Dear design office,

Our supply teams carry water, tools and batteries by hand across ploughed fields and rubble, often in sight of people who shoot at them. We need a remotely driven tracked load carrier with a camera, so that nobody has to walk. We would buy 40 a year.

It carries 80 kg on a flat deck; our boxes measure 600 x 300 mm. It should weigh no more than 80 kg empty, do 16 km/h and run 40 km empty on one charge. Laden, it must climb a 30 degree bank for up to a minute, stay there when the power fails, turn on the spot and get over a 150 mm kerb. A dead one is towed home by a single line, with up to 1,200 N.

It has to pass a 900 mm doorway and be no longer than 1,200 mm. The camera should look out from at least 650 mm above the ground, yet the vehicle must slide under a 550 mm shelf in our van. Leave at least 120 mm of clearance under the belly. The radio link should reach 3 km in the open.

Expect rain, mud, frost and stones in the running gear. A damaged piece of track must be changed in the field with hand tools. Anyone beside the vehicle must be able to stop it with a gloved hand or a boot.

Our chargers and spare packs are 36 V, and 1,600 W of motor power is what we have cleared.

A small metalworking shop will build it. It has no money for moulds or press tools, and only two welders. Parts and labour together should stay near 6,000 euros a vehicle.

Regards,
Head of field supply

The designer's answer:

**What the bank and the mud ask**

I size for 170 kg laden. On 30 degrees the slope takes 170 x 9.81 x 0.5 = 834 N. Soft ground adds about 126 N (an estimate), so each track must pull 480 N. Over bumps I let one road-wheel axle carry twice half the vehicle's weight, about 1,700 N.

**Main choices**

| Question | Options | Decision |
|---|---|---|
| Track | Moulded rubber: needs a mould, and a cut scraps the whole belt. Steel slats on roller chain | Slats, each replaceable |
| Motors | In the hull: two 151 mm motors fill 302 of its 361 mm, and shafts need wall seals. Inside the track loops | In the loops; no shaft passes the hull |
| Road wheels | Sprung bogies: more pivots and welding. One rigid rail | Rail; the ride is harder |
| Mast | Fixed: over 900 mm high in the van. Single hinge: the head tips over. Parallelogram | Parallelogram; the head stays level |

**From the pack to the ground**

The price aim points to geared hub motors made for scooters: 36 V, 800 W, two of them. Each gives 18.5 N m for good. A 22:26 chain drives a 19 mm hexagon shaft with two 40-tooth sprockets. At 830 rpm the shaft turns at 702 rpm, and 702 x 40 x 9.525 mm is 16 km/h.

At 75 A for a minute the shaft gets 31.5 N m, or 31.5 / 0.0607 = 519 N a track against the 480 N needed. Turning on the spot with a friction of 0.7 takes 0.7 x 1,668 N x 0.455 m / 4 = 133 N m, plus 126 N x 0.316 m = 40 N m for soft ground; the rated 345 N a track gives 345 x 0.632 = 218 N m. Where the ground gives by 5 mm the idlers bear too: over 717 mm it takes 209 + 40 = 249 N m, which only the peak covers, with 519 x 0.632 = 328 N m.

A spring-applied 6 N m brake sits on each rotor, ahead of the 5:1 gear. It gives 6 x 5 x 26/22 = 35.5 N m at the shaft, and both together 1,170 N, 1.4 times the slope's pull. Hand levers release them for towing.

**Keeping stones and slack out of the track**

Each track has 118 slats of 15 x 15 x 1.2 steel tube, screwed to the tabs of two 06B chains. The rear idler rides on a slider pushed by a bicycle coil shock: 59 N/mm x 22 mm = 1,300 N, or about 665 N in each run, as the upper one slopes. That exceeds the brake's 585 N, so no run goes slack. A stone can push the idler in by 14 mm.

The front is raised so that a 150 mm kerb meets the sloping track over 10 mm before it meets the hull.

**Hull on two beams**

Two 30 x 30 x 2 tubes pass through the hull and carry the track frames. The foremost road-wheel axle overhangs its upright, so its 1,700 N put 1,700 x 481 / 402 = 2,030 N on the front beam. If the outer wheel alone takes them, the lever to the wall is 176 mm: 358 N m over 1,870 mm3 is 191 MPa.

The rail is 40 x 20 x 2 tube. Its weakest place is a wheel hole near the front upright, with about 170 MPa at full brake torque, not counting the welded housing that fills the hole. S235 yields at 235.

The 4 mm aluminium deck spans 300 mm between the rims. With 785 N in the middle, a 300 mm strip sees 74 MPa. On the bank an 80 kg box pulls 80 x 9.81 x 0.5 = 392 N down this smooth deck, so six steel eyes sit under the deck's side screws, and three hook straps, not in the model yet, go with each vehicle. One runs from the front eyes round the box's rear and holds it on the climb with 392 / 2 = 196 N a leg, which puts about 30 MPa on the eye. One runs from the next pair round the box's front, for the way down, and the last goes over the top. Their loose ends are tied in, clear of the tracks.

**A mast that lies down level**

Two braced frames on ball joints fold forward by 77 degrees. Gas struts stop the mast upright; folded, the head rests on rubber buffers with the dome 4 mm off the deck.

**Materials and processes for forty a year**

| Pieces | Material | Process and its demand |
|---|---|---|
| Hull skin, ribs | S235, 1.5 mm | Laser, brake, weld; straight bends |
| Lashing eyes | S235, 3 mm | Laser, brake, zinc; one straight bend |
| Dropouts, flanges, roller plates | S235, 8 to 12 mm | Laser, tap; flat outlines |
| Beams, rails, uprights | S235 tube | Saw, drill or mill; mostly square cuts |
| Slats | S235 tube | Saw to a stop, drill in a jig, zinc; drain holes |
| Sprockets | C45, 5 mm | Laser, harden to 45 HRC; relieved corners |
| Axles; housings | C45; S235 | Turn |
| Wheels; hubs | PA6; aluminium 6061-T6 | Turn; press together |
| Deck, hood, battery tray | Aluminium 5052-H32 | Laser; brake for hood and tray |
| Mast legs; braces | 42CrMo4; S235 rod | Thread; bend; weld |
| Head box | ASA | Filament print; no mould |
| Gaskets | Foam | Cut from sheet |

Chains, motors with brakes, bearings, shocks, struts, ball joints, radios, camera and switchgear are bought.

**Leads and the stop**

The 36 V, 30 Ah pack feeds two controllers through a 60 A fuse, an isolator and a contactor. A 40 mm mushroom button stands 40 mm proud of the rear wall. It drops a relay, and with it the contactor and both brakes. From beside, a hand must pass a running track to reach it, so each side needs such a button too, above the track's outer edge, as the 900 mm door leaves only 44 mm beside it. Still to be worked out are an arm that bears a boot's kick without touching the slats, a switch that is sealed at the back too, and its lead's way past the chains into the relay's circuit. The model that follows doesn't have these two buttons; its release waits for them, for the buyer's answers and for the sums that the last table still asks for. A diode across the contactor returns braking current to the pack.

Each motor lead hangs in a drip loop to a sealed plug in the hull's side. On the control board each job has its own kind of plug; only those of the two brakes are alike, and the brakes act together. Swapped controller leads would mirror the steering, so the right one has a plug of four ways and the left one a plug of seven, three of them empty. At the controllers both leads end alike, so the first run is made with the tracks off the ground.

**Building and mending**

Weld and coat the hull and track frames first. Fit axles, wheels and tensioners to the frames, bolt the roller plates to the rear beam, then raise the frames from below until their pins seat in notches, and drive four M8 screws a side from outside. Motors, shafts and drive chains follow, then the tracks, the electrics, and the deck with its mast and lashing eyes.

A slat comes off with two M4 screws. The battery needs the deck off: twelve screws.

The hexagon lets a track sprocket go on in six positions, but 60 degrees is 6.67 teeth. Both must be fitted with their small round holes in line.

**Check against the brief**

| Target | Verdict |
|---|---|
| 80 kg payload | Met against yield for deck, beams and rail; fatigue at the front beam's welds to the hull, at 191 MPa, must be worked out before release and may ask for a thicker tube; on the bank three straps hold it, at 196 N a leg, to be tested |
| Box 600 x 300 | Met: 735 x 320 clear of the lashing eyes, the screws and the mast's plug |
| 80 kg empty | Missed: about 88 kg, of which the tracks are 27 |
| 16 km/h | Met by gearing at the motors' 830 rpm; whether they hold it near the end of a charge is to be tested |
| 40 km empty | To be tested: 1,080 Wh / 430 W = 2.5 h; 430 W is an estimate |
| 30 degrees laden, one minute | To be tested: 519 N against 480 |
| Hold without power | Met by the brakes: 1,170 N against 834; the slats' grip on the bank to be tested |
| Turn on the spot | To be tested: 218 N m rated against 173; 328 at peak against 249 where the idlers sink in |
| 150 mm kerb | To be tested; the track touches first |
| Tow 1,200 N | Lug eye at 13 MPa; the 1.5 mm sheet behind it still to be calculated, its welds to be tested |
| 900 mm door, 1,200 mm length | Met: 812 and 1,090 |
| Camera at 650 mm | Met: about 740 |
| 550 mm shelf | Met: 493 to the antenna tips, with the deck empty |
| 120 mm clearance | Met: 133.5 under the weld studs' heads |
| 3 km link | To be tested; antennas at the highest point |
| Rain, mud, frost, stones | To be tested; seams welded, fittings sealed, idlers give way by 14 mm |
| Track repair by hand | Two screws a slat; reach to the inner one to be tested, as is changing a chain link with a hand chain breaker |
| Stop by hand or boot | Met at the rear only; missed from the sides, where the buttons are still to be designed and the reach to them tested |
| 36 V, 1,600 W | Met by rating: two motors of 800 W; the buyer must say whether the spare packs fit a place of 150 x 260 x 95 mm and the chargers a GX20 socket |
| 6,000 euros | Not costed; scooter motors, sawn slats and the absence of moulds serve it. Parts must be priced, and the two welders' hours for forty a year counted, before release |

The excess mass buys steel slats that survive rubble. In aluminium of the same size they would weigh 7 kg instead of 21 and bring the vehicle to 74 kg, but wear sooner, and must first be tested under a laden wheel on stones: does the buyer want those, or 88 kg? With full load the range falls to about 21 km, an estimate. The rigid rail passes bumps to the hull.

design.py (build123d, millimetres) builds the pieces and their assembly, and ends with product, the parts list, where each made piece names the folder of its shop programs. Its other words: bodies: what moves as one, the first standing still; joins: how the copies of a body hold; joints: a tree, each at 0 in the pose drawn; stops: copies that meet at the end of a range; loops: pins that close a linkage; couples: gears, screws, belts and cables; rolls: how it runs on the floor; springs: their two ends; cables: drawn only; order: each copy with the way it comes from, and how far; show: about six seconds of the product at work; along: threaded on before the wire is fixed; carries: the load of its use; yearly: how many are made in a year; spec: the ratings, loads, sizes and flows of such a product; drives: what moves each axis; tools: tool points with their payload. Part 1 of 4:

FILE: design.py
"""Tracked ground drone platform: x forward, y to the left, z up."""

import math

from build123d import *


SIDES = (-1, 1)  # right, left
UP = (Align.CENTER, Align.CENTER, Align.MIN)
DOWN = (Align.CENTER, Align.CENTER, Align.MAX)

# Hull and deck
HULL_L, HULL_W = 1050, 364
DECK_Z, DECK_T = 280, 4
GASKET_T, GASKET_FREE, GASKET_W = 2, 3, 27  # closed-cell foam, squeezed and free
HULL_T, HULL_R = 1.5, 1.5  # sheet and inside bend radius
KNEE_Z, UNDERCUT = 212, 40  # where the ends start to slope under, and their angle
BELLY_Z = 135
RIM_W = 32
DECK_INSET = 14
SOCKET_X, GX_HOLE, GX_FRONT = -242, 16.2, 11.5  # GX16 panel socket, for a panel of 3 at most
SPOT_D, SPOT_DEEP = 22, 2.5  # the deck is spot-faced from below for its flange and seal
RIM_Z = DECK_Z - DECK_T - GASKET_T
FLOOR_Z = BELLY_Z + HULL_T
BELLY_X = HULL_L / 2 - (KNEE_Z - BELLY_Z) / math.tan(math.radians(UNDERCUT))
SCREW_X, SCREW_Y = HULL_L / 2 - DECK_INSET, HULL_W / 2 - DECK_INSET
SIDE_SCREWS = [-SCREW_X / 2, 0, SCREW_X / 2]
DECK_SCREWS = [(x, y) for x in (-SCREW_X, SCREW_X) for y in (-SCREW_Y, 0, SCREW_Y)] + [(x, s * SCREW_Y) for s in SIDES for x in SIDE_SCREWS]
RIVET_HOLE, RIVET_HEAD = 9, 13  # closed-end rivet nut M6; the deck is screwed down on its head
BEAM, BEAM_WALL = 30, 2
REAR_BEAM, FRONT_BEAM = (-152, 192), (174, 235)  # x and z
SLOT_PLAY = 0.2
TOW_T, TOW_FOOT, TOW_R, TOW_HOLE, TOW_FROM = 4, 110, 22, 20, 3  # towing eye under the rear slope, from fold to fold
LASH_W, LASH_FOOT, LASH_TOP, LASH_HOLE, LASH_HOLE_Z = 26, 8, 28, 12, 17  # lashing eye: its foot reaches so far inward from the deck screw

# Roller chain ISO 606 06B-1, in the tracks and the drives
PITCH, ROLLER_D, PLATE_H, PIN_D, PIN_L = 9.525, 6.35, 8.26, 3.28, 13.5
CHAIN_WIDTHS = (5.72, 8.53, 8.63, 10.73)  # between the inner plates and over them, between the outer plates and over them
PLATFORM, TAB_HOLE_AT, TAB_REACH = 6.5, PITCH, 14.3  # wide bent tab WA1: its face from the pins; its hole and tip from the middle of the chain
TAB_W, TAB_T, TAB_R, TAB_HOLE = 16, (CHAIN_WIDTHS[3] - CHAIN_WIDTHS[2]) / 2, 0.6, 4.3

# Track: two chains with a tab on every outer link, to which a steel slat is screwed
TRACK_Y = 316
SLAT, SLAT_WALL, SLAT_L, SLAT_R = 15, 1.2, 180, 2
CHAIN_Y = 60  # from the middle of the track
SLATS = 118
LINKS = 2 * SLATS
SLAT_SCREW_Y, SLAT_SCREW_L = CHAIN_Y + TAB_HOLE_AT, 10
SLAT_HOLE, SLAT_SINK, SLAT_NUT_L = 6, 7, 8  # rivet nut M4 with a small countersunk head, as set
DRAIN_Y, DRAIN_D = 83, 5  # the slat hangs by these holes in the zinc bath, and drains through them
SAG, SAG_R = 3, 12000  # of the top run under its own weight at 665 N, and its radius
LIFT_OFF = 10  # the track leaves the ground this far beyond the end road wheels

# Wheels
WHEEL_D, IDLER_D = 125, 200
WHEEL_T, WHEEL_FACE = 18, 51  # tread; outer face from the middle of the track
WHEEL_EDGE, DISH, RIM = 1.5, 1, 6
WHEEL_BORE, RECESS = 16, 7  # the back is hollowed
WHEEL_X0, WHEEL_PITCH = -146, 145
WHEEL_Z = SLAT + WHEEL_D / 2
WHEEL_XS = [WHEEL_X0 + k * WHEEL_PITCH for k in range(4)]
TOP_ROLLER = (REAR_BEAM[0], 278)  # straight above the rear beam
ROLLER_TEETH, RIDGE_D, RIDGE_T, RIDGE_EDGE = 13, 42, 5.3, 1  # the top roller's rim has ISO 606 teeth, which carry and guide the chain
RIDGE_STOCK = 0.5  # the turned rim stands so far over the teeth's tips
BARREL_D, ROLLER_BORE, ROLLER_NOSE, ROLLER_BLEND = 20, 12.1, 3, 2
BEARING_BORE, BEARING_D, BEARING_W = 12, 28, 8  # 6001-2RS
BEARING_LAND, BEARING_BALL, BEARING_PITCH = 17.1, 4.76, 20.5  # over its inner ring; its balls and their circle
HOUSING_D, HOUSING_L, HOUSING_BORE = 34, 56, 24
HOUSING_SEAT, AXLE_SEAT = BEARING_D + 0.01, BEARING_BORE + 0.01  # H7 and k6: only the turning ring is tight
SEAT_DEEP = BEARING_W + 0.2  # the axle floats 0.4, so that its nuts never load the balls
WHEEL_BACK, WASHER_AT = WHEEL_FACE - WHEEL_T, WHEEL_FACE - DISH
ROLLER_FACE = CHAIN_Y + RIDGE_T / 2
ROLLER_L = ROLLER_FACE - HOUSING_L / 2
HUB_BORE, HUB_NOSE, HUB_KNURL, HUB_FLANGE_D, HUB_FLANGE_T = 12.1, 17, WHEEL_BORE + 0.08, 30, 3  # the axle's nut clamps this metal hub, not the polymer
HUB_L, HUB_SEAT = WASHER_AT - HOUSING_L / 2, WHEEL_BACK + RECESS - HOUSING_L / 2
AXLE_END, AXLE_MID_D, AXLE_THREAD, AXLE_RELIEF_D, AXLE_RELIEF = 18, 15, 10, 7.8, 3  # the end is threaded, from its shoulder to the tip
AXLE_SHOULDER, ROLLER_AXLE_SHOULDER = WASHER_AT - 2, ROLLER_FACE - 2
LEAD_IN = 0.5

# Track frame
TUBE_H, TUBE_W, TUBE_WALL, TUBE_R = 40, 20, 2, 3
RAIL_REAR, RAIL_FRONT = -383, 338
RAIL_TOP = WHEEL_Z + TUBE_H / 2
SLEEVE_H, SLEEVE_W, SLEEVE_L = 45, 25, 40
SLIDER_Z = RAIL_TOP + SLEEVE_H / 2
REAR_UPRIGHT_X, FRONT_UPRIGHT_X, UPRIGHT_TOP = -192, 210, 266
REAR_SLEEVE_L = 20  # on the rail's end, between the idler's wheels
BOSS_D, BOSS_ZS, SCREW_HOLE = 14, (230, 254), 9  # M8
BOSS_BEVEL = 1.5  # takes the weld, which is dressed flush
HANGER_PIN, HANGER_PIN_L, HANGER_PIN_Z, HANGER_PIN_SUNK = 8, 28, 211, 1  # places the frame and carries the hull; plug-welded
UPRIGHT_PLATE_T, UPRIGHT_PLATE_LOW = 3, 209
POST_X, POST_L = 114, 52
NOSE_ANGLE, NOSE_REACH = 48, 202  # from the front road wheel to the drive shaft
CROSS_AT = 96  # from the drive shaft down to the middle of the cross tube
SEAT_L, SEAT_T, CHEEK_T = 76, 6, 3
CHEEK_FLARE, CHEEK_EAR, CHEEK_TOP = 40, 20, 10  # down from the drive shaft: where the cheek starts to flare, where it is widest, and where it ends
CHEEK_NOTCH, CHEEK_R = 16, 4  # radii round the shaft's end and at the ears
ROLLER_BOSS_R = 23  # of the roller plate round its housing; plate and beam flange are twice as wide
PLATE, HANGER_T, FLANGE_T = 5, 8, 10  # the track frames hang on the outer dropouts and the roller plates
FLANGE_BOLT, FLANGE_H, FLANGE_R = 29, 80, 8  # one bolt above the rear beam and one below it
VENT_D = 4
DRIVE_X = WHEEL_XS[-1] + NOSE_REACH * math.cos(math.radians(NOSE_ANGLE))
DRIVE_Z = WHEEL_Z + NOSE_REACH * math.sin(math.radians(NOSE_ANGLE))
NOSE_L = NOSE_REACH - CROSS_AT - TUBE_W / 2 - TUBE_H / 2 / math.sin(math.radians(NOSE_ANGLE))
FLANGE_HOLES = [(0, k * FLANGE_BOLT) for k in (-1, 1)]
ROLLER_PLATE_Y = TRACK_Y + TUBE_W / 2 - HANGER_T
REAR_BEAM_L = 2 * (ROLLER_PLATE_Y - FLANGE_T)

# Drive
BLOCK_H, BLOCK_BOLTS, BLOCK_HOLE, BLOCK_L, BLOCK_W, BLOCK_FOOT, BLOCK_D, JOURNAL_D = 22, 63, 7, 80, 16, 7, 42, 15  # pillow block KP002
INSERT_IN, INSERT_OUT, INSERT_D, COLLAR_D, INSERT_SEAL_D = 12, 4.5, 21, 24, 32  # its inner ring, both ways from the middle of the block
STEM_L = CROSS_AT - TUBE_W / 2 - BLOCK_H - SEAT_T
HEX, HEX_PLAY, HEX_RELIEF, SHAFT_TAP, SHAFT_DRILL = 19, 0.2, 2, 19, 24
TRACK_TEETH, TRACK_SPROCKET_D = 40, 125
WINDOWS, WINDOW_D, WINDOW_R, TOOLING_D, TOOLING_R = 4, 24, 34, 6.6, 23
STACK_END = CHAIN_Y + PLATE / 2  # the inner rings bear on the track sprockets
BLOCK_Y = STACK_END + INSERT_IN  # from the middle of the track
INSERT_END = BLOCK_Y + INSERT_OUT
CROSS_L = 2 * BLOCK_Y + TUBE_W
HEX_L, SHAFT_L = 2 * (STACK_END - 1), 2 * (INSERT_END - 1)  # short, so that the end bolts clamp rings, sprockets and spacers together
END_WASHER_T = 4
DRIVE_LINKS = 54
MOTOR_TEETH, MOTOR_SPROCKET_D, DRIVE_CHAIN_Y = 22, 71, 19.5
SHAFT_TEETH, SHAFT_SPROCKET_D = 26, 83
TOOTH_EDGE = 1
SPACER_D, SPACER_WALL = 28, 2.5
OUTER_SPACER_L = CHAIN_Y - DRIVE_CHAIN_Y - PLATE
INNER_SPACER_L = CHAIN_Y + DRIVE_CHAIN_Y - PLATE
MOTOR_Z, MOTOR_D, MOTOR_AXLE, MOTOR_FLATS, MOTOR_STUB = 215, 118, 14, 10, 33
MOTOR_L, MOTOR_SHOULDER, BRAKE_D, BRAKE_AT, LEAD_D = 99, 20, 94, 77, 11  # from the outer shoulder to the brake's back and to its front
INNER_AXLE, INNER_FLATS, INNER_STUB = 25, 20, 19  # the hollow end of the axle, which has no shoulder
END_PLAY = 3  # between brake and inner dropout: the outer dropout alone places the motor
SUN_D, PLANET_RATIO, PLANETS, GEAR_AT, GEAR_W = 20, 5, 3, 29, 9  # the motor's planetary stage, whose carrier is fast on the axle
LEVER_R, LEVER_AT, LEVER_T, LEVER_W, LEVER_L, LEVER_SWING = 52, 92, 4, 10, 58, 30  # the brake's hand release
CAM_D, CAM_BORE = 44, 30  # its cam ring
TAKE_UP = 8  # the motor draws back so far, for 3 % of wear in its chain
DISC_PCD, DISC_PILOT = 44, 30  # six-bolt disc flange, M5
OUTER_DROPOUT_Y = TRACK_Y + 1.5 * TUBE_W
INNER_DROPOUT_Y = OUTER_DROPOUT_Y - MOTOR_L - END_PLAY
DROPOUT_R, DROPOUT_LOW = 17, 207
INNER_DROPOUT_T, LEDGE_DEEP = 12, 25
CLAMP_H, CLAMP_ENDS, CLAMP_SCREWS, CLAMP_TAP, CLAMP_DRILL = 16, (-32, 24), (-25, 17), 14, 19.5  # along x from the motor's axle; M6
ADJUSTER_T, ADJUSTER_CRANK, ADJUSTER_TAIL = 2.5, 22, 30  # M6
LUG, LUG_AT = 16, 39  # its rear face, behind the motor's axle
DISC_FACE = OUTER_DROPOUT_Y - TRACK_Y - DRIVE_CHAIN_Y + PLATE / 2  # from the axle's outer shoulder

# Tensioner
SHOCK_L, SHOCK_X, SHOCK_RISE, SHOCK_TRAVEL = 165, -115, 6, 20  # bicycle coil shock: eye to eye, rear eye, above the slider's middle
SHOCK_SET = 6  # the track holds it in so far, and it gives this out again as the chains wear
EYE_D, EYE_W, EYE_BORE = 20, 15, 8.2
EYE_BUSH_D, EYE_BUSH_L = 14, TUBE_W - 2 * TUBE_WALL - 0.2  # the rear eye's bush fills the slider's bore
COIL_D, COIL_WIRE, COIL_TURNS, COIL_FROM, COIL_TO = 41, 7, 6, 30, 138 - SHOCK_SET
COIL_FREE, COIL_RATE = 124, 59  # N/mm; as fitted it presses with 1300 N
SLIDER_NOSE, SLIDER_TAIL = 13, 24  # beyond the shock's eye and the idler's axle
CLEVIS, CLEVIS_L, CLEVIS_EYE, CLEVIS_SLOT, CLEVIS_DEEP = 25, 40, 12, 15.2, 27
CLEVIS_R = 5.5
TENSION_SCREW_L = 110
SHOCK_Z = SLIDER_Z + SHOCK_RISE

# Mast
BRACKET_T, BRACKET_Y = 3, 153  # inner face
BRACKET_FRONT, BRACKET_LOW, BRACKET_HIGH = -243, 30, 76
BALL_D, BALL_RISE, SOCKET_D, SOCKET_L, SOCKET_THREAD = 10, 11, 16, 25, 11  # angle joint DIN 71802, M6
MAST_X, MAST_STEP, MAST_Z = -403, 111, 303
MAST_L, MAST_LEAN = 496, 5.5
LEG_D, LEG_THREAD, BRACE_D, BRACE_R = 6, 14, 4, 10
BRACE_FOOT, BRACE_WAIST, BRACE_TOPS = 58, (204, 228), (380, 441)  # along the frame; tops of the rear and front braces
BRACE_OVER = 3
STUD_HOLE, STUD_L = 6.4, 12
CROSSBAR_D, CROSSBAR_L = 10, 214
CROSSBAR_TAP, CROSSBAR_DRILL = 14, 19.5
STRUT_L, STRUT_STROKE, STRUT_BODY, STRUT_TUBE, STRUT_ROD, STRUT_BALL, STRUT_RISE = 365, 150, 180, 15, 6, 8, 9  # gas spring 6/15
STRUT_FOOT = (-257, BRACKET_Y + BRACKET_T + STRUT_RISE, 344)

# Head: its origin lies midway between the rear ball joints
HOOD_W, HOOD_T, HOOD_TOP, HOOD_LOW = 162, 2, 16, -40
HOOD_REAR, HOOD_FRONT, HOOD_BULGE = -18, 132, 18
NOTCH_X, NOTCH_W, NOTCH_TOP = 21, 30, -11
ANTENNA_X, ANTENNA_Y, ANTENNA_L, ANTENNA_STUB = -4, 54, 110, 12
BOX_WALL, BOX_REAR, BOX_FRONT, BOX_W, BOX_LOW = 2.4, -15, 98, 130, -14
POD_REAR, POD_FRONT, POD_W, POD_LOW, POD_EDGE = 34, 87, 104, -78, 9  # the guard beside and behind the dome
CAMERA_X, CAMERA_D, CAMERA_H, CAMERA_EDGE = 83, 88, 21, 3  # the dome camera's base hangs under the box
DOME_D, DOME_SKIRT, DOME_T = 80, 6, 2
CAMERA_THREAD, CAMERA_NECK, EYEBALL_D, LENS_D = 30, 11, 56, 22
BOX_NOSE_R, BOX_R = CAMERA_D / 2 + 2, 5
BOX_STUDS = [(x, y) for x in (14, 88) for y in (-58, 58)]
BOX_STUD_L, BOX_STUD_HOLE, COLUMN_D = 35, 4.5, 10  # M4
HEAD_GLAND_AT, HEAD_GLAND_HOLE = (0, -30), 12.4  # M12
RADIO_AT, RADIO_SIZE = (28, 27), (26, 40, 12)  # under the hood, which cools them
BUFFER_D, BUFFER_H = 16, 8
BUFFERS = [(POD_REAR + POD_EDGE, s * (POD_W / 2 - POD_EDGE)) for s in SIDES]
FOOT_Y, HEAD_Y = BRACKET_Y - BALL_RISE, HOOD_W / 2 + BALL_RISE
SPLAY = math.degrees(math.atan2(FOOT_Y - HEAD_Y, MAST_L))
LEG_L = math.hypot(MAST_L, FOOT_Y - HEAD_Y) - 2 * (SOCKET_L - SOCKET_THREAD + 1)
HEAD_X = MAST_X + MAST_L * math.sin(math.radians(MAST_LEAN))
HEAD_Z = MAST_Z + MAST_L * math.cos(math.radians(MAST_LEAN))
FOLD = 90 - MAST_LEAN - math.degrees(math.asin((DECK_Z - POD_LOW + BUFFER_H - MAST_Z) / MAST_L))

# Inside the hull
BATTERY_X, BATTERY = 50, (150, 260, 95)
RIB_W, RIB_H, RIB_X, RIB_NOTCH = 44, 20, 80, 10  # two ribs stiffen the belly and hold the pack clear of it
RIB_Z = FLOOR_Z + RIB_H
STRAP_W, STRAP_FOOT, TRAY_LIP = 100, 24, 22
PAD_T, PAD_FREE = 4, 6  # foam, squeezed and free
STRAP_X = BATTERY[0] / 2 + 0.5 + HULL_T
STRAP_STUDS = [(k * (STRAP_X + 14), s * 35) for k in SIDES for s in SIDES]
CONTROLLER_AT, CONTROLLER_EARS = (325, 95), 150
FUSE_AT, FUSE_EARS = (-225, -132), 90
CONTACTOR_AT, CONTACTOR_EARS = (-375, -105), 72
CONVERTER_AT, CONVERTER_EARS = (-365, 0), 80
DIODE_AT, DIODE_EARS = (-285, -65), 80
EAR_T, FLOOR_STUD_L, STANDOFF_D = 3, 14, 6  # M5 and M3
BOARD_AT, BOARD, BOARD_INSET, STANDOFF_H = (-350, 98), (100, 100, 1.6), 4.5, 10
BOARD_HOLES = [(k * (BOARD[0] / 2 - BOARD_INSET), s * (BOARD[1] / 2 - BOARD_INSET)) for k in SIDES for s in SIDES]
# Supply, stop button, right and left controller, head, contactor's coil, right and left brake, contactor's studs
BOARD_PLUGS = [(-24, -20), (-44, 26), (44, 1), (44, 23), (10, -20), (-44, -2), (18, 44), (30, 44), (-32, -42)]
PLUG_H, PLUG_PITCH, SUPPLY_PLUG_H = 7, 2.5, 10  # JST XH headers, and the supply's Micro-Fit 3.0
PANEL_Z, ISOLATOR_Y, STOP_Y, BREATHER_Y, CHARGE_Y = 243, -115, 35, -45, 120  # in the rear wall
STOP_HEAD, STOP_RISE = 40, 39  # the mushroom stands proud of the wall, 50 clear of the other fittings
WELL_W, WELL_H, WELL_DEEP = 80, 50, 45  # the isolator's key lies sunk in this well
MOTOR_SOCKET_AT, MOTOR_SOCKET, MOTOR_SOCKET_L = (215, 225), 28, 13  # x and z, thread
ELBOW_AT, ELBOW_L = 26, 26  # the plug's outlet, out from the socket's flange and down from its axis
PANEL_HOLE, CHARGE_HOLE, BREATHER_HOLE = 22.3, 20.2, 12.2
SEAL_T, SEAL_FREE = 1, 1.2  # rubber washers of the panel fittings, squeezed and free
SEAL_RIM = 4  # width of flange and washer at the sockets in the hull's walls
SADDLE = (5, 22, 22)  # loop of a cable saddle
SADDLES = [(BATTERY_X + k * RIB_X, s * 152, RIB_Z) for s in SIDES for k in SIDES] + [(REAR_BEAM[0], y, REAR_BEAM[1] + BEAM / 2) for y in (-112, 72, 100)]
EAR_UNITS = [((CONTROLLER_AT[0], s * CONTROLLER_AT[1]), CONTROLLER_EARS) for s in SIDES] + [(FUSE_AT, FUSE_EARS), (CONTACTOR_AT, CONTACTOR_EARS), (CONVERTER_AT, CONVERTER_EARS), (DIODE_AT, DIODE_EARS)]
EAR_STUDS = [(x + k * ears / 2, y) for (x, y), ears in EAR_UNITS for k in SIDES]
FLOOR_STUDS = [(x, y, FLOOR_Z) for x, y in EAR_STUDS] + [(BATTERY_X + x, y, RIB_Z) for x, y in STRAP_STUDS]
STANDOFFS = [(BOARD_AT[0] + x, BOARD_AT[1] + y) for x, y in BOARD_HOLES]


def solve(miss, low, high):
    """The value between low and high at which miss changes its sign."""
    for _ in range(40):
        mid = (low + high) / 2
        low, high = (mid, high) if miss(mid) * miss(low) > 0 else (low, mid)
    return mid


def pitch_radius(teeth):
    return PITCH / 2 / math.sin(math.pi / teeth)


def chain_pins(wheels, links):
    """Pins of a chain laid anticlockwise round wheels (x, y, radius; negative where it bends back), and what is left to close it."""
    pairs = list(zip(wheels, wheels[1:] + wheels[:1]))
    ways = [math.atan2(b[1] - a[1], b[0] - a[0]) - math.asin((b[2] - a[2]) / math.dist(a[:2], b[:2])) for a, b in pairs]
    parts = []
    for (a, b), before, way in zip(pairs, ways[-1:] + ways, ways):
        turn = (way - before) % math.tau if a[2] > 0 else -((before - way) % math.tau)
        parts.append((a, before, way, turn * a[2], math.sqrt(math.dist(a[:2], b[:2]) ** 2 - (b[2] - a[2]) ** 2)))
    total = sum(arc + run for *_, arc, run in parts)

    def point(s):
        s %= total
        for (x, y, r), before, way, arc, run in parts:
            if s <= arc + run + 1e-9:
                t, on = (before + s / r, 0) if s < arc else (way, s - arc)
                return x + r * math.sin(t) + on * math.cos(t), y - r * math.cos(t) + on * math.sin(t)
            s -= arc + run

    pins, s = [], 0
    for _ in range(links):
        pins.append(point(s))
        s += PITCH
        for _ in range(4):
            s += PITCH - math.dist(pins[-1], point(s))
    return pins, total - s


def link_places(pins):
    """The middle of each link; its -y side faces out of the loop."""
    return [Location(((p[0] + q[0]) / 2, (p[1] + q[1]) / 2, 0), (0, 0, math.degrees(math.atan2(q[1] - p[1], q[0] - p[0])))) for p, q in zip(pins, pins[1:] + pins[:1])]


def track_wheels(idler_x):
    wrap, ground = math.hypot(IDLER_D / 2 - PLATFORM, PITCH / 2), WHEEL_D / 2 - PLATFORM
    drive, roller = (DRIVE_X, DRIVE_Z, pitch_radius(TRACK_TEETH)), (*TOP_ROLLER, pitch_radius(ROLLER_TEETH))
    front, rear = [Vector(x, z + r) for x, z, r in (drive, roller)]
    sag = (front + rear) / 2 + (front - rear).normalized().rotate(Axis.Z, 90) * (SAG_R - SAG)
    return [drive, (sag.X, sag.Y, -SAG_R), roller, (idler_x, SLIDER_Z, wrap), (WHEEL_XS[0] - LIFT_OFF, WHEEL_Z, ground), (WHEEL_XS[-1] + LIFT_OFF, WHEEL_Z, ground)]


def drive_wheels(motor_x):
    return [(DRIVE_X, DRIVE_Z, pitch_radius(SHAFT_TEETH)), (motor_x, MOTOR_Z, pitch_radius(MOTOR_TEETH))]


def phase(pin, x, z):
    """The angle at which a sprocket on this centre has a gap for the pin."""
    return math.degrees(math.atan2(pin[1] - z, pin[0] - x))


IDLER_X = solve(lambda x: chain_pins(track_wheels(x), LINKS)[1], -460, -380)  # where the track is taut
TRACK_PINS = chain_pins(track_wheels(IDLER_X), LINKS)[0]
MOTOR_X = solve(lambda x: chain_pins(drive_wheels(x), DRIVE_LINKS)[1], 250, 310)  # where the drive chain is taut
DRIVE_PINS = chain_pins(drive_wheels(MOTOR_X), DRIVE_LINKS)[0]
TRACK_PHASE, SHAFT_PHASE, MOTOR_PHASE = phase(TRACK_PINS[0], DRIVE_X, DRIVE_Z), phase(DRIVE_PINS[0], DRIVE_X, DRIVE_Z), phase(min(DRIVE_PINS), MOTOR_X, MOTOR_Z)
ROLLER_PHASE = phase(min(TRACK_PINS, key=lambda pin: math.dist(pin, TOP_ROLLER)), *TOP_ROLLER)
SLIDER_L = round(SHOCK_X + SLIDER_NOSE - IDLER_X + SLIDER_TAIL)
SLIDER_EYE = SLIDER_L - SLIDER_TAIL - SLIDER_NOSE  # from the idler's axle
EYE_X = IDLER_X + SLIDER_EYE
CLEVIS_X = EYE_X + SHOCK_L - SHOCK_SET


def frame_place(k):
    """Rear (0) or front (1) mast frame: z up its plane, x out of its front."""
    return Location((MAST_X + k * MAST_STEP, 0, MAST_Z), (0, MAST_LEAN, 0))


def strut_top(along, s=1):
    return (frame_place(0) * Pos(-(LEG_D + CROSSBAR_D) / 2, s * (CROSSBAR_L / 2 + STRUT_RISE), along)).position


CROSSBAR_AT = solve(lambda u: (strut_top(u) - Vector(STRUT_FOOT)).length - STRUT_L, 300, MAST_L)  # the struts are fully out


def leg_y(along):
    return FOOT_Y - along * math.tan(math.radians(SPLAY))


# ---------------------------------------------------------------- hull

def folded(points, t, r):
    """Section of a sheet whose outer face follows the points, with the metal on their left."""
    ways = [(Vector(b) - Vector(a)).normalized() for a, b in zip(points, points[1:])]
    lefts = [Vector(-w.Y, w.X) for w in ways]
    inner = [Vector(p) + (a + b) * t / (1 + a.dot(b)) for p, a, b in zip(points, lefts[:1] + lefts, lefts + lefts[-1:])]
    with BuildSketch(mode=Mode.PRIVATE) as section:
        with BuildLine():
            Polyline(*points, *inner[::-1], close=True)
        make_face()
        for a, b, p, q in zip(ways, ways[1:], points[1:], inner[1:]):
            for corner, radius in zip((Vector(p), q), (r + t, r) if a.cross(b).Z > 0 else (r, r + t)):
                fillet(section.vertices().sort_by_distance(corner)[0], radius)
    return section.sketch


def make_hull_pan():
    half = [(BELLY_X, BELLY_Z), (HULL_L / 2, KNEE_Z), (HULL_L / 2, RIM_Z - HULL_T)]
    section = folded([(-x, z) for x, z in half[::-1]] + half, HULL_T, HULL_R)
    with BuildPart() as pan:
        with BuildSketch(Plane.XZ):
            add(section)
        extrude(amount=HULL_W / 2 - HULL_T, both=True)
        fillet(pan.edges().filter_by(Axis.X).group_by(Axis.Z)[-1], HULL_R)  # the corners fill the bends of the sides
        with BuildSketch(Plane.XY.offset(BELLY_Z)):  # seats of the weld screws and standoffs, whose heads close them
            with Locations(*EAR_STUDS):
                Circle(5 / 2)
            with Locations(*STANDOFFS):
                Circle(STANDOFF_D / 2)
        extrude(amount=HULL_T, mode=Mode.SUBTRACT)
        with BuildSketch(Plane.YZ.offset(-HULL_L / 2)):  # switch well, stop button, breather and charge socket
            with Locations((ISOLATOR_Y, PANEL_Z)):
                RectangleRounded(WELL_W, WELL_H, 2)
            with Locations((STOP_Y, PANEL_Z)):
                Circle(PANEL_HOLE / 2)
            with Locations((BREATHER_Y, PANEL_Z)):
                Circle(BREATHER_HOLE / 2)
            with Locations((CHARGE_Y, PANEL_Z)):
                Circle(CHARGE_HOLE / 2)
        extrude(amount=HULL_T, mode=Mode.SUBTRACT)
    return pan.part


def make_right_hull_side():
    """Its outer face lies in y = 0."""
    bend_z = RIM_Z - HULL_T - HULL_R
    half = [(BELLY_X, BELLY_Z), (HULL_L / 2, KNEE_Z), (HULL_L / 2, bend_z)]
    rim = folded([(RIM_W, RIM_Z), (0, RIM_Z), (0, bend_z - 1)], HULL_T, HULL_R)
    with BuildPart() as side:
        with BuildSketch(Plane.XZ) as wall:
            Polygon(*half, *[(-x, z) for x, z in half[::-1]], align=None)
            fillet([v for v in wall.vertices() if v.Y < KNEE_Z + 1], HULL_R + HULL_T)
            with Locations(REAR_BEAM, FRONT_BEAM):
                RectangleRounded(BEAM + SLOT_PLAY, BEAM + SLOT_PLAY, TUBE_R, mode=Mode.SUBTRACT)
            with Locations(MOTOR_SOCKET_AT):
                Circle((MOTOR_SOCKET + SLOT_PLAY) / 2, mode=Mode.SUBTRACT)
        extrude(amount=-HULL_T)
        with BuildSketch(Plane.YZ):
            add(rim)
        extrude(amount=HULL_L / 2, both=True)
        with Locations(*[(x, DECK_INSET, RIM_Z) for x, y in DECK_SCREWS if y < 0]):
            Hole(RIVET_HOLE / 2, HULL_T)
    return side.part


def make_left_hull_side():
    right = make_right_hull_side()
    with BuildPart() as side:
        add(right)
        mirror(about=Plane.XZ, mode=Mode.REPLACE)
    return side.part


def make_end_rim():
    """Closes the rim across an end of the hull; its outer edge lies in x = 0."""
    with BuildPart() as rim:
        with BuildSketch():
            Rectangle(RIM_W, HULL_W - 2 * RIM_W, align=(Align.MAX, Align.CENTER))
            with Locations((-DECK_INSET, 0)):
                Circle(RIVET_HOLE / 2, mode=Mode.SUBTRACT)
        extrude(amount=HULL_T)
    return rim.part


def make_switch_well():
    """A channel along x, open toward +z; the outer side of its panel is z = HULL_T."""
    half = WELL_W / 2 + HULL_T
    section = folded([(-half, WELL_DEEP), (-half, 0), (half, 0), (half, WELL_DEEP)], HULL_T, HULL_R)
    with BuildPart() as well:
        with BuildSketch(Plane.YZ):
            add(section)
        extrude(amount=WELL_H / 2, both=True)
        Hole(PANEL_HOLE / 2)
    return well.part


def make_well_plate():
    """Roof or floor of the switch well."""
    with BuildPart() as plate:
        with BuildSketch() as outline:
            Rectangle(WELL_DEEP, WELL_W + 2 * HULL_T, align=(Align.MIN, Align.CENTER))
            fillet(outline.vertices().group_by(Axis.X)[0], HULL_R + HULL_T)
        extrude(amount=HULL_T)
    return plate.part


def make_tow_lug():
    """Stands with its edge y = 0 on the hull's rear slope, x down it."""
    with BuildPart() as lug:
        with BuildSketch() as outline:
            Polygon((0, 0), (TOW_FOOT, 0), (TOW_FOOT, TOW_T), (1.5 * TOW_R, 2 * TOW_R), (0, 2 * TOW_R), align=None)
            fillet(outline.vertices().group_by(Axis.Y)[-1], TOW_R)
            with Locations((TOW_R, TOW_R)):
                Circle(TOW_HOLE / 2, mode=Mode.SUBTRACT)
        extrude(amount=TOW_T)
    return lug.part


def make_floor_rib():
    """A channel that stands on its legs from wall to wall, with the battery's studs on its +x side."""
    section = folded([(RIB_W / 2, 0), (RIB_W / 2, RIB_H), (-RIB_W / 2, RIB_H), (-RIB_W / 2, 0)], HULL_T, HULL_R)
    with BuildPart() as rib:
        with BuildSketch(Plane.XZ):
            add(section)
        extrude(amount=HULL_W / 2 - HULL_T, both=True)
        with Locations(*[(x - RIB_X, y, RIB_H) for x, y in STRAP_STUDS if x > 0]):
            Hole(5 / 2, HULL_T)
        Cylinder(RIB_NOTCH / 2, RIB_W, rotation=(0, 90, 0), mode=Mode.SUBTRACT)  # vent and drain
    return rib.part


def make_deck():
    with BuildPart() as deck:
        with BuildSketch():
            RectangleRounded(HULL_L, HULL_W, 3)
            with Locations(*DECK_SCREWS):
                Circle(6.6 / 2, mode=Mode.SUBTRACT)
            with Locations((SOCKET_X, 0)):
                Circle(GX_HOLE / 2, mode=Mode.SUBTRACT)
        extrude(amount=DECK_T)
        with Locations((SOCKET_X, 0)):
            Cylinder(SPOT_D / 2, SPOT_DEEP, align=UP, mode=Mode.SUBTRACT)
    return deck.part


def make_lashing_eye():
    """Lies on the deck at z = 0 under a deck screw, its origin; its tab stands on the +y side, flush with the deck's edge."""
    section = folded([(-LASH_FOOT, 0), (DECK_INSET, 0), (DECK_INSET, LASH_TOP)], BRACKET_T, BRACKET_T)
    with BuildPart() as eye:
        with BuildSketch(Plane.YZ):
            add(section)
        extrude(amount=LASH_W / 2, both=True)
        fillet(eye.edges().filter_by(Axis.Y).group_by(Axis.Z)[-1], 6)
        Hole(6.6 / 2)
        with Locations((0, DECK_INSET, LASH_HOLE_Z)):
            Cylinder(LASH_HOLE / 2, 4 * BRACKET_T, rotation=(90, 0, 0), mode=Mode.SUBTRACT)
    return eye.part


def make_deck_gasket():
    with BuildPart() as gasket:
        with BuildSketch():
            RectangleRounded(HULL_L - 2, HULL_W - 2, 3)
            RectangleRounded(HULL_L - 2 - 2 * GASKET_W, HULL_W - 2 - 2 * GASKET_W, 5, mode=Mode.SUBTRACT)
            with Locations(*DECK_SCREWS):
                Circle((RIVET_HEAD + 0.5) / 2, mode=Mode.SUBTRACT)
        extrude(amount=GASKET_FREE)
    return gasket.part


def tube(length, w=TUBE_H, h=TUBE_W, wall=TUBE_WALL, r=TUBE_R, start=0):
    """A length of box tube along z, w along x."""
    with BuildPart(mode=Mode.PRIVATE) as stock:
        with BuildSketch(Plane.XY.offset(start)):
            RectangleRounded(w, h, r)
            RectangleRounded(w - 2 * wall, h - 2 * wall, r - wall, mode=Mode.SUBTRACT)
        extrude(amount=length)
    return stock.part


def holed_tube(length, holes, start=0):
    """Frame tube with holes (x, z, diameter) through both wide faces."""
    stock = tube(length, start=start)
    with BuildPart() as piece:
        add(stock)
        with BuildSketch(Plane.XZ):
            for x, z, d in holes:
                with Locations((x, z)):
                    Circle(d / 2)
        extrude(amount=TUBE_W, both=True, mode=Mode.SUBTRACT)
    return piece.part


def make_rear_beam():
    return tube(REAR_BEAM_L, BEAM, BEAM, BEAM_WALL)


def make_front_beam():
    return tube(2 * OUTER_DROPOUT_Y, BEAM, BEAM, BEAM_WALL)


def make_beam_flange():
    with BuildPart() as flange:
        with BuildSketch():
            RectangleRounded(2 * ROLLER_BOSS_R, FLANGE_H, FLANGE_R)
            with Locations(*FLANGE_HOLES):
                Circle(8 / 2, mode=Mode.SUBTRACT)  # M8
            Circle(8 / 2, mode=Mode.SUBTRACT)  # vent
        extrude(amount=FLANGE_T)
    return flange.part


def hanger_notch(x, z):
    """Seats a hanger pin at x, z; it flares to the plate's lower edge, which leads the pin in."""
    r, mouth = (HANGER_PIN + SLOT_PLAY) / 2, HANGER_PIN_Z - DROPOUT_LOW + 1
    with BuildSketch(mode=Mode.PRIVATE) as notch:
        with Locations((x, z - SLOT_PLAY / 2)):
            Circle(r)
            Polygon((-r, 0), (-r - 3, -mouth), (r + 3, -mouth), (r, 0), align=None)
    return notch.sketch


def make_outer_dropout():
    """Carries the front upright, and the motor's axle by its flats in an open slot; that axle is its origin."""
    ux, bx, bz = FRONT_UPRIGHT_X - MOTOR_X, FRONT_BEAM[0] - MOTOR_X, FRONT_BEAM[1] - MOTOR_Z
    back, top, low = bx - BEAM / 2 - 8, UPRIGHT_TOP - MOTOR_Z, DROPOUT_LOW - MOTOR_Z
    notch = hanger_notch(ux, HANGER_PIN_Z - MOTOR_Z)
    with BuildPart() as plate:
        with BuildSketch() as outline:
            Polygon((back, low), (-36, low), (-22, -DROPOUT_R), (DROPOUT_R, -DROPOUT_R), (DROPOUT_R, DROPOUT_R), (-40, top), (back, top), align=None)
            fillet(outline.vertices(), 6)
            with Locations((DROPOUT_R, 0)):
                SlotCenterToCenter(2 * (DROPOUT_R + TAKE_UP + 4), MOTOR_FLATS + SLOT_PLAY, mode=Mode.SUBTRACT)
            with Locations(*[(ux, z - MOTOR_Z) for z in BOSS_ZS]):
                Circle(SCREW_HOLE / 2, mode=Mode.SUBTRACT)
            with Locations((bx, bz)):
                Circle(6 / 2, mode=Mode.SUBTRACT)  # vent
            add(notch, mode=Mode.SUBTRACT)
        extrude(amount=HANGER_T)
    return plate.part


def make_inner_dropout():
    """Hangs under the front beam, clear of the inner chain; the motor's axle, its origin, lies on its ledge by one flat, anywhere along its stub."""
    bx, bz, ledge = FRONT_BEAM[0] - MOTOR_X, FRONT_BEAM[1] - MOTOR_Z, -INNER_FLATS / 2
    back, top, low, (heel, toe) = bx - BEAM / 2 - 8, bz + BEAM / 2, ledge - LEDGE_DEEP, CLAMP_ENDS
    thread = tapped_hole(6, 5, CLAMP_TAP, CLAMP_DRILL)  # M6
    with BuildPart() as plate:
        with BuildSketch() as outline:
            Polygon((back, bz - BEAM / 2 - 10), (heel - 15, low), (toe + 2, low), (toe + 2, ledge), (heel - 3, ledge), (bx + BEAM, top), (back, top), align=None)
            fillet(outline.vertices(), 3)
            with Locations((bx, top)):
                RectangleRounded(BEAM + SLOT_PLAY, 2 * BEAM + SLOT_PLAY, TUBE_R, mode=Mode.SUBTRACT)
        extrude(amount=INNER_DROPOUT_T)
        with Locations(*[Plane((x, ledge, INNER_DROPOUT_T / 2), z_dir=(0, 1, 0)) for x in CLAMP_SCREWS]):
            add(thread, mode=Mode.SUBTRACT)
    return plate.part


def make_axle_clamp():
    """Lies on the axle's upper flat at z = 0; two screws at 6 N m draw it down with 10 kN, which stress the hollow stub to 265 MPa."""
    with BuildPart() as bar:
        with Locations((sum(CLAMP_ENDS) / 2, 0)):
            Box(CLAMP_ENDS[1] - CLAMP_ENDS[0], INNER_DROPOUT_T, CLAMP_H, align=UP)
        with Locations(*[(x, 0) for x in CLAMP_SCREWS]):
            Hole(6.6 / 2)
    return bar.part


def make_adjuster_lug():
    with BuildPart() as lug:
        with BuildSketch():
            RectangleRounded(LUG, LUG, 1)
            Circle(6.6 / 2, mode=Mode.SUBTRACT)
        extrude(amount=PLATE)
    return lug.part


def make_upright_plate():
    """Spreads the rear frame screws' load on the upright, whose middle is x = 0."""
    with BuildPart() as plate:
        with BuildSketch():
            RectangleRounded(TUBE_H, UPRIGHT_TOP - UPRIGHT_PLATE_LOW, 2, align=(Align.CENTER, Align.MIN))
            with Locations(*[(0, z - UPRIGHT_PLATE_LOW) for z in BOSS_ZS]):
                Circle(SCREW_HOLE / 2, mode=Mode.SUBTRACT)
        extrude(amount=UPRIGHT_PLATE_T)
    return plate.part


ROLLER_PLATE_TAPS = [(REAR_UPRIGHT_X - TOP_ROLLER[0], z - TOP_ROLLER[1]) for z in BOSS_ZS]


def make_roller_plate():
    """Hangs the rear upright on the rear beam and carries the top roller, whose axis is its origin."""
    ux, bz, r = REAR_UPRIGHT_X - TOP_ROLLER[0], REAR_BEAM[1] - TOP_ROLLER[1], ROLLER_BOSS_R
    back, top, low, foot = ux - TUBE_H / 2, UPRIGHT_TOP - TOP_ROLLER[1], DROPOUT_LOW - TOP_ROLLER[1], bz - FLANGE_H / 2
    notch = hanger_notch(ux, HANGER_PIN_Z - TOP_ROLLER[1])
    with BuildPart() as plate:
        with BuildSketch() as outline:
            Polygon((back, low), (-r, low), (-r, foot), (r, foot), (r, 0), (0, 0), (0, top), (back, top), align=None)
            fillet([v for v in outline.vertices() if v.Y < top + 1 and abs(v.X) > 1], FLANGE_R)
            Circle(r)
            Circle((HOUSING_D + SLOT_PLAY) / 2, mode=Mode.SUBTRACT)
            with Locations(*[(x, bz + z) for x, z in FLANGE_HOLES]):
                Circle(SCREW_HOLE / 2, mode=Mode.SUBTRACT)
            with Locations(*ROLLER_PLATE_TAPS):
                Circle(8 / 2, mode=Mode.SUBTRACT)  # M8
            add(notch, mode=Mode.SUBTRACT)
        extrude(amount=HANGER_T)
    return plate.part


# ---------------------------------------------------------------- track frame

RAIL_HOLES = [(0, x - RAIL_REAR, HOUSING_D + 0.1) for x in WHEEL_XS]
SLIDER_HOLES = [(0, 0, HOUSING_D + 0.1), (SHOCK_RISE, SLIDER_EYE, EYE_BORE)]
UPRIGHT_Z, SLEEVE_PROUD = RAIL_TOP - TUBE_H, (SLEEVE_W - TUBE_W) / 2
UPRIGHT_HOLES = [(0, z - UPRIGHT_Z, BOSS_D) for z in BOSS_ZS] + [(0, HANGER_PIN_Z - UPRIGHT_Z, HANGER_PIN)]


def make_rail():
    return holed_tube(RAIL_FRONT - RAIL_REAR, RAIL_HOLES)


def make_slider():
    return holed_tube(SLIDER_L, SLIDER_HOLES, -SLIDER_TAIL)


def make_front_upright():
    return holed_tube(UPRIGHT_TOP - UPRIGHT_Z, UPRIGHT_HOLES)


def make_rear_upright():
    plain = make_front_upright()
    with BuildPart() as upright:
        add(plain)
        with Locations((0, TUBE_W / 2, TUBE_H)):  # the guide sleeve is welded into this notch
            Box(TUBE_H, 2 * SLEEVE_PROUD, SLEEVE_H, align=UP, mode=Mode.SUBTRACT)
    return upright.part


def make_guide_sleeve():
    return tube(SLEEVE_L, SLEEVE_H, SLEEVE_W)


def make_rear_sleeve():
    return tube(REAR_SLEEVE_L, SLEEVE_H, SLEEVE_W)


def make_post():
    stock = tube(POST_L)
    with BuildPart() as post:
        add(stock)
        with BuildSketch(Plane.YZ):
            with Locations((0, SHOCK_Z - RAIL_TOP)):
                Circle(10.5 / 2)
        extrude(amount=TUBE_H, both=True, mode=Mode.SUBTRACT)
    return post.part


def make_nose_tube():
    """Square at z = 0 under the cross tube, mitred where it stands on the rail."""
    stock = tube(2 * NOSE_L)
    with BuildPart() as nose:
        add(stock)
        split(bisect_by=Plane((0, 0, NOSE_L), z_dir=(math.cos(math.radians(NOSE_ANGLE)), 0, math.sin(math.radians(NOSE_ANGLE)))), keep=Keep.BOTTOM)
    return nose.part


def make_cross_tube():
    return tube(CROSS_L)


def make_stem():
    stock = tube(STEM_L)
    with BuildPart() as stem:
        add(stock)
        with BuildSketch(Plane.YZ):
            with Locations((0, STEM_L - 12)):
                Circle(VENT_D / 2)
        extrude(amount=TUBE_H, mode=Mode.SUBTRACT)
    return stem.part


def make_bearing_seat():
    with BuildPart() as seat:
        with BuildSketch():
            Rectangle(SEAT_L, TUBE_W)
            with GridLocations(BLOCK_BOLTS, 0, 2, 1):
                Circle(6 / 2, mode=Mode.SUBTRACT)  # M6
        extrude(amount=SEAT_T)
    return seat.part


def make_bracket_cheek():
    """Covers the stem, flares out over the bearing seat and the block's foot, and is notched round the drive shaft, its origin."""
    half = [(TUBE_H / 2, TUBE_W / 2 + 1 - CROSS_AT), (TUBE_H / 2, -CHEEK_FLARE), (SEAT_L / 2, -CHEEK_EAR), (SEAT_L / 2, -CHEEK_TOP)]
    with BuildPart() as cheek:
        with BuildSketch() as outline:
            Polygon(*half, *[(-x, y) for x, y in half[::-1]], align=None)
            fillet(outline.vertices().group_by(Axis.Y)[0], 1)
            fillet([v for v in outline.vertices() if v.Y > -CHEEK_FLARE - 1], CHEEK_R)
            Circle(CHEEK_NOTCH, mode=Mode.SUBTRACT)
        extrude(amount=CHEEK_T)
    return cheek.part


def boss(bore):
    with BuildPart() as piece:
        Cylinder((BOSS_D - 0.1) / 2, TUBE_W, align=UP)
        chamfer(piece.edges().filter_by(GeomType.CIRCLE), BOSS_BEVEL)
        Hole(bore / 2)
    return piece.part


def make_thread_boss():
    return boss(8)  # M8


def make_screw_sleeve():
    return boss(SCREW_HOLE)

def turned(profile):
    """A body of revolution about z from its half section (radius, z)."""
    with BuildPart(mode=Mode.PRIVATE) as piece:
        with BuildSketch(Plane.XZ):
            with BuildLine():
                Polyline(*profile, close=True)
            make_face()
        revolve(axis=Axis.Z)
    return piece.part


def make_bearing_housing():
    end, seat, c = HOUSING_L / 2, HOUSING_L / 2 - SEAT_DEEP, LEAD_IN
    half = [(HOUSING_BORE / 2, seat), (HOUSING_SEAT / 2, seat), (HOUSING_SEAT / 2, end - c), (HOUSING_SEAT / 2 + c, end), (HOUSING_D / 2 - c, end), (HOUSING_D / 2, end - c)]
    return turned(half + [(r, -z) for r, z in half[::-1]])


def live_axle(shoulder):
    """Carries two bearings against its middle; each end is threaded beyond the shoulder."""
    end, seat, c = shoulder + AXLE_END, HOUSING_L / 2 - BEARING_W, LEAD_IN
    half = [(0, end), (AXLE_THREAD / 2 - 1, end), (AXLE_THREAD / 2, end - 1), (AXLE_THREAD / 2, shoulder + AXLE_RELIEF), (AXLE_RELIEF_D / 2, shoulder + AXLE_RELIEF), (AXLE_RELIEF_D / 2, shoulder),
            (AXLE_SEAT / 2 - c, shoulder), (AXLE_SEAT / 2, shoulder - c), (AXLE_SEAT / 2, seat), (AXLE_MID_D / 2, seat)]
    return turned(half + [(r, -z) for r, z in half[::-1]])


def make_axle():
    return live_axle(AXLE_SHOULDER)


def make_roller_axle():
    return live_axle(ROLLER_AXLE_SHOULDER)


def make_wheel_hub():
    """Bears on the bearing's inner ring at z = 0; the wheel is pressed over its knurl up to the flange."""
    c, flange = LEAD_IN, HUB_SEAT - HUB_FLANGE_T
    return turned([(HUB_BORE / 2, 0), (HUB_NOSE / 2, 0), (HUB_NOSE / 2, flange), (HUB_FLANGE_D / 2, flange), (HUB_FLANGE_D / 2, HUB_SEAT), (HUB_KNURL / 2, HUB_SEAT),
                   (HUB_KNURL / 2, HUB_L - c), (HUB_KNURL / 2 - c, HUB_L), (HUB_BORE / 2, HUB_L)])


def dished_wheel(d):
    """A wheel with its hollow back at z = 0."""
    r, c = d / 2, WHEEL_EDGE
    return turned([(WHEEL_BORE / 2, RECESS), (r - RIM - 3 * DISH, RECESS), (r - RIM, 0), (r - c, 0), (r, c), (r, WHEEL_T - c), (r - c, WHEEL_T), (r - RIM, WHEEL_T),
                   (r - RIM - 3 * DISH, WHEEL_T - DISH), (WHEEL_BORE / 2, WHEEL_T - DISH)])


def make_road_wheel():
    return dished_wheel(WHEEL_D)


def make_idler_wheel():
    return dished_wheel(IDLER_D)


def make_top_roller():
    """A small idler sprocket on a barrel, which bears on the bearing's inner ring at z = 0."""
    r, c, back, blend = RIDGE_D / 2 + RIDGE_STOCK, RIDGE_EDGE + RIDGE_STOCK, ROLLER_L - RIDGE_T, ROLLER_BLEND
    blank = turned([(ROLLER_BORE / 2, 0), (HUB_NOSE / 2, 0), (HUB_NOSE / 2, ROLLER_NOSE), (BARREL_D / 2, ROLLER_NOSE + blend), (BARREL_D / 2, back - blend), (BARREL_D / 2 + blend, back),
                    (r - c, back), (r, back + c), (r, ROLLER_L - c), (r - c, ROLLER_L), (ROLLER_BORE / 2, ROLLER_L)])
    teeth = toothed(ROLLER_TEETH, RIDGE_D)
    with BuildPart() as roller:
        add(blank)
        with BuildSketch():
            add(teeth)
        extrude(amount=ROLLER_L, mode=Mode.INTERSECT)
    return roller.part


def make_clevis():
    """Its pin lies along y through the origin; the tension screw goes into its +x end."""
    with BuildPart() as clevis:
        with Locations((CLEVIS_L / 2 - CLEVIS_EYE, 0, 0)):
            Box(CLEVIS_L, CLEVIS, CLEVIS)
        with BuildSketch():
            with Locations((-CLEVIS_EYE, 0)):
                RectangleRounded(2 * CLEVIS_DEEP, CLEVIS_SLOT, CLEVIS_R)
        extrude(amount=CLEVIS, both=True, mode=Mode.SUBTRACT)
        Cylinder(EYE_BORE / 2, CLEVIS, rotation=(90, 0, 0), mode=Mode.SUBTRACT)
        with Locations(Plane.YZ.offset(CLEVIS_L - CLEVIS_EYE)):
            Hole(10 / 2, CLEVIS_L - CLEVIS_DEEP + 3)  # M10
    return clevis.part


# ---------------------------------------------------------------- drive and track

def tapped_hole(d, drill, tap_l, drill_l):
    """What a drill and a tap take out of a face at z = 0, down to the drill's point."""
    return turned([(0, 0), (d / 2, 0), (d / 2, -tap_l), (drill / 2, -tap_l), (drill / 2, 0.3 * drill - drill_l), (0, -drill_l)])


def make_drive_shaft():
    thread = tapped_hole(8, 6.8, SHAFT_TAP, SHAFT_DRILL)  # M8
    with BuildPart() as shaft:
        Cylinder(JOURNAL_D / 2, SHAFT_L)
        chamfer(shaft.edges().filter_by(GeomType.CIRCLE), 1)
        with BuildSketch():
            RegularPolygon(HEX / 2, 6, major_radius=False)
        extrude(amount=HEX_L / 2, both=True)
        with Locations(Plane.XY.offset(SHAFT_L / 2), Plane.YX.offset(SHAFT_L / 2)):
            add(thread, mode=Mode.SUBTRACT)
    return shaft.part


def toothed(teeth, tips, play=0):
    """ISO 606 sprocket outline with a gap on +x; play widens the rollers' seats."""
    seat, flank, t, p = 0.505 * ROLLER_D + play, 0.12 * ROLLER_D * (teeth + 2), math.radians(65 - 45 / teeth), pitch_radius(teeth)
    end = Vector(p - seat * math.cos(t), seat * math.sin(t))
    centre = Vector(p - (seat + flank) * math.cos(t), (seat + flank) * math.sin(t))
    turn = math.atan2(centre.Y, centre.X) - math.acos((centre.length ** 2 + (tips / 2) ** 2 - flank ** 2) / (centre.length * tips))
    tip = Vector(math.cos(turn), math.sin(turn)) * tips / 2
    belly = centre + ((end + tip) / 2 - centre).normalized() * flank
    flip, step = lambda v: Vector(v.X, -v.Y), 360 / teeth
    with BuildSketch(mode=Mode.PRIVATE) as outline:
        with BuildLine():
            for k in range(teeth):
                for arc in ((flip(tip), flip(belly), flip(end)), (flip(end), Vector(p - seat, 0), end), (end, belly, tip),
                            (tip, Vector(tips / 2, 0).rotate(Axis.Z, step / 2), flip(tip).rotate(Axis.Z, step))):
                    ThreePointArc(*[v.rotate(Axis.Z, k * step) for v in arc])
        make_face()
    return outline.sketch


def sprocket(teeth, tips, holes):
    """A plate sprocket centred on z = 0, its tips chamfered to lead into the chain."""
    outline, r, t = toothed(teeth, tips, SLOT_PLAY / 2), tips / 2, PLATE
    edge = turned([(r - TOOTH_EDGE - 1, t / 2 + 1), (r + 1, t / 2 - TOOTH_EDGE - 1), (r + 1, t / 2 + 1)])
    with BuildPart() as plate:
        with BuildSketch():
            add(outline)
            add(holes, mode=Mode.SUBTRACT)
        extrude(amount=t / 2, both=True)
        add(edge, mode=Mode.SUBTRACT)
        add(edge, rotation=(180, 0, 0), mode=Mode.SUBTRACT)
    return plate.part


def shaft_holes(turn, windows=0):
    """The holes of a sprocket on the drive shaft; the hexagon's corners are relieved for the quench."""
    with BuildSketch(mode=Mode.PRIVATE) as holes:
        RegularPolygon((HEX + HEX_PLAY) / 2, 6, major_radius=False, rotation=turn)
        with PolarLocations(HEX / 2 / math.cos(math.pi / 6) - HEX_RELIEF / 4, 6, turn):
            Circle(HEX_RELIEF / 2)
        with PolarLocations(TOOLING_R, 2):
            Circle(TOOLING_D / 2)
        if windows:
            with PolarLocations(WINDOW_R, windows, 180 / windows):
                Circle(WINDOW_D / 2)
    return holes.sketch


def make_track_sprocket():
    return sprocket(TRACK_TEETH, TRACK_SPROCKET_D, shaft_holes(0, WINDOWS))


def make_shaft_sprocket():
    return sprocket(SHAFT_TEETH, SHAFT_SPROCKET_D, shaft_holes(TRACK_PHASE - SHAFT_PHASE))


def make_motor_sprocket():
    with BuildSketch() as holes:
        Circle((DISC_PILOT + SLOT_PLAY) / 2)
        with PolarLocations(DISC_PCD / 2, 6):
            Circle(5.5 / 2)
    return sprocket(MOTOR_TEETH, MOTOR_SPROCKET_D, holes.sketch)


def ring(d, bore, h, start=0):
    with BuildPart(mode=Mode.PRIVATE) as piece:
        with BuildSketch(Plane.XY.offset(start)):
            Circle(d / 2)
            Circle(bore / 2, mode=Mode.SUBTRACT)
        extrude(amount=h)
    return piece.part


def make_outer_spacer():
    return ring(SPACER_D, SPACER_D - 2 * SPACER_WALL, OUTER_SPACER_L)


def make_inner_spacer():
    return ring(SPACER_D, SPACER_D - 2 * SPACER_WALL, INNER_SPACER_L)


def make_slat():
    """Its +y wall lies on the chains' tabs; the tread is left whole."""
    stock = tube(SLAT_L, SLAT, SLAT, SLAT_WALL, SLAT_R, -SLAT_L / 2)
    seats = lambda y: [Plane((0, SLAT / 2, k * y), z_dir=(0, 1, 0)) for k in SIDES]
    with BuildPart() as slat:
        add(stock)
        with Locations(*seats(SLAT_SCREW_Y)):
            CounterSinkHole(SLAT_HOLE / 2, SLAT_SINK / 2, SLAT / 2, 90)
        with Locations(*seats(DRAIN_Y)):
            Hole(DRAIN_D / 2, SLAT / 2)
    return slat.part


# ---------------------------------------------------------------- mast and head

BRACKET_HOLES = [(-SCREW_X, SCREW_Y - BRACKET_Y), (-SCREW_X / 2, SCREW_Y - BRACKET_Y)]


def make_left_mast_bracket():
    """Stands on z = 0 with its inner face in y = 0 and its foot outward."""
    rear, top = -HULL_L / 2, BRACKET_HIGH
    section = folded([(0, top), (0, 0), (HULL_W / 2 - BRACKET_Y, 0)], BRACKET_T, BRACKET_T)
    with BuildPart() as bracket:
        with BuildSketch(Plane.YZ.offset(rear)):
            add(section)
        extrude(amount=BRACKET_FRONT - rear)
        with BuildSketch(Plane.XZ) as web:
            Polygon((rear, -1), (BRACKET_FRONT, -1), (BRACKET_FRONT, top - 12), (BRACKET_FRONT - 12, top), (BRACKET_FRONT - 24, top - 1), (rear, BRACKET_LOW), align=None)
            fillet(web.vertices().filter_by(lambda v: v.Y > 0), 4)
            with Locations((MAST_X, MAST_Z - DECK_Z), (MAST_X + MAST_STEP, MAST_Z - DECK_Z), (STRUT_FOOT[0], STRUT_FOOT[2] - DECK_Z)):
                Circle(STUD_HOLE / 2, mode=Mode.SUBTRACT)
        extrude(amount=HULL_W, both=True, mode=Mode.INTERSECT)
        with Locations(*[(x, y, BRACKET_T) for x, y in BRACKET_HOLES]):
            Hole(6.6 / 2, BRACKET_T)
    return bracket.part


def make_right_mast_bracket():
    left = make_left_mast_bracket()
    with BuildPart() as bracket:
        add(left)
        mirror(about=Plane.XZ, mode=Mode.REPLACE)
    return bracket.part


def make_mast_leg():
    with BuildPart() as leg:  # M6 at both ends
        Cylinder(LEG_D / 2, LEG_L, align=UP)
        chamfer(leg.edges().filter_by(GeomType.CIRCLE), LEAD_IN)
    return leg.part


def brace_points(top):
    """Half of an X: from a leg in to the middle of the frame, and out to the same leg again."""
    waist = [Vector(BRACE_D / 2, u) for u in BRACE_WAIST]
    ends = [Vector(leg_y(u), u) for u in (BRACE_FOOT, top)]
    ends = [p + (p - q).normalized() * BRACE_OVER for p, q in zip(ends, waist)]
    return [ends[0], *waist, ends[1]]


def brace(top):
    points = brace_points(top)
    with BuildPart() as rod:
        with BuildLine() as path:
            FilletPolyline(*points, radius=BRACE_R)
        with BuildSketch(Plane(points[0], z_dir=points[1] - points[0])):
            Circle(BRACE_D / 2)
        sweep(path=path.line)
    return rod.part


def make_rear_brace():
    return brace(BRACE_TOPS[0])


def make_front_brace():
    return brace(BRACE_TOPS[1])


def make_crossbar():
    thread = tapped_hole(6, 5, CROSSBAR_TAP, CROSSBAR_DRILL)  # M6
    with BuildPart() as bar:
        Cylinder(CROSSBAR_D / 2, CROSSBAR_L)
        with Locations(Plane.XY.offset(CROSSBAR_L / 2), Plane.YX.offset(CROSSBAR_L / 2)):
            add(thread, mode=Mode.SUBTRACT)
    return bar.part


def make_hood():
    section = folded([(HOOD_W / 2, HOOD_LOW), (HOOD_W / 2, HOOD_TOP), (-HOOD_W / 2, HOOD_TOP), (-HOOD_W / 2, HOOD_LOW)], HOOD_T, HOOD_T)
    flat = HOOD_W / 2 - 2 * HOOD_T
    with BuildPart() as hood:
        with BuildSketch(Plane.YZ.offset(HOOD_REAR)):
            add(section)
        extrude(amount=HOOD_FRONT - HOOD_REAR)
        with BuildSketch(Plane.XZ) as cheek:
            Polygon((HOOD_REAR, HOOD_LOW), (NOTCH_X + 45, HOOD_LOW), (HOOD_FRONT - 4, -22), (HOOD_FRONT, 6), (HOOD_FRONT, HOOD_TOP + 1), (HOOD_REAR, HOOD_TOP + 1), align=None)
            fillet(cheek.vertices().filter_by(lambda v: v.Y < 0), 8)
            with Locations((NOTCH_X, HOOD_LOW)):  # the front brace lies here when the mast is folded
                SlotOverall(2 * (NOTCH_TOP - HOOD_LOW), NOTCH_W, rotation=90, mode=Mode.SUBTRACT)
            with Locations((0, 0), (MAST_STEP, 0)):
                Circle(STUD_HOLE / 2, mode=Mode.SUBTRACT)
        extrude(amount=HOOD_W, both=True, mode=Mode.INTERSECT)
        with BuildSketch(Plane.XY.offset(HOOD_TOP)):  # the visor
            with BuildLine():
                ThreePointArc((HOOD_FRONT, -flat), (HOOD_FRONT + HOOD_BULGE, 0), (HOOD_FRONT, flat))
                Line((HOOD_FRONT, flat), (HOOD_FRONT, -flat))
            make_face()
        extrude(amount=HOOD_T, dir=(0, 0, -1))
        with Locations(*[(ANTENNA_X, s * ANTENNA_Y, HOOD_TOP) for s in SIDES]):
            Hole(6.4 / 2, HOOD_T)
    return hood.part


def box_outline(inset):
    """The head box from above, so far inside its outer face: a rectangle with a round nose over the camera."""
    with BuildSketch(mode=Mode.PRIVATE) as outline:
        with Locations(((BOX_REAR + BOX_FRONT) / 2, 0)):
            RectangleRounded(BOX_FRONT - BOX_REAR - 2 * inset, BOX_W - 2 * inset, BOX_R - inset)
        with Locations((CAMERA_X, 0)):
            Circle(BOX_NOSE_R - inset)
    return outline.sketch
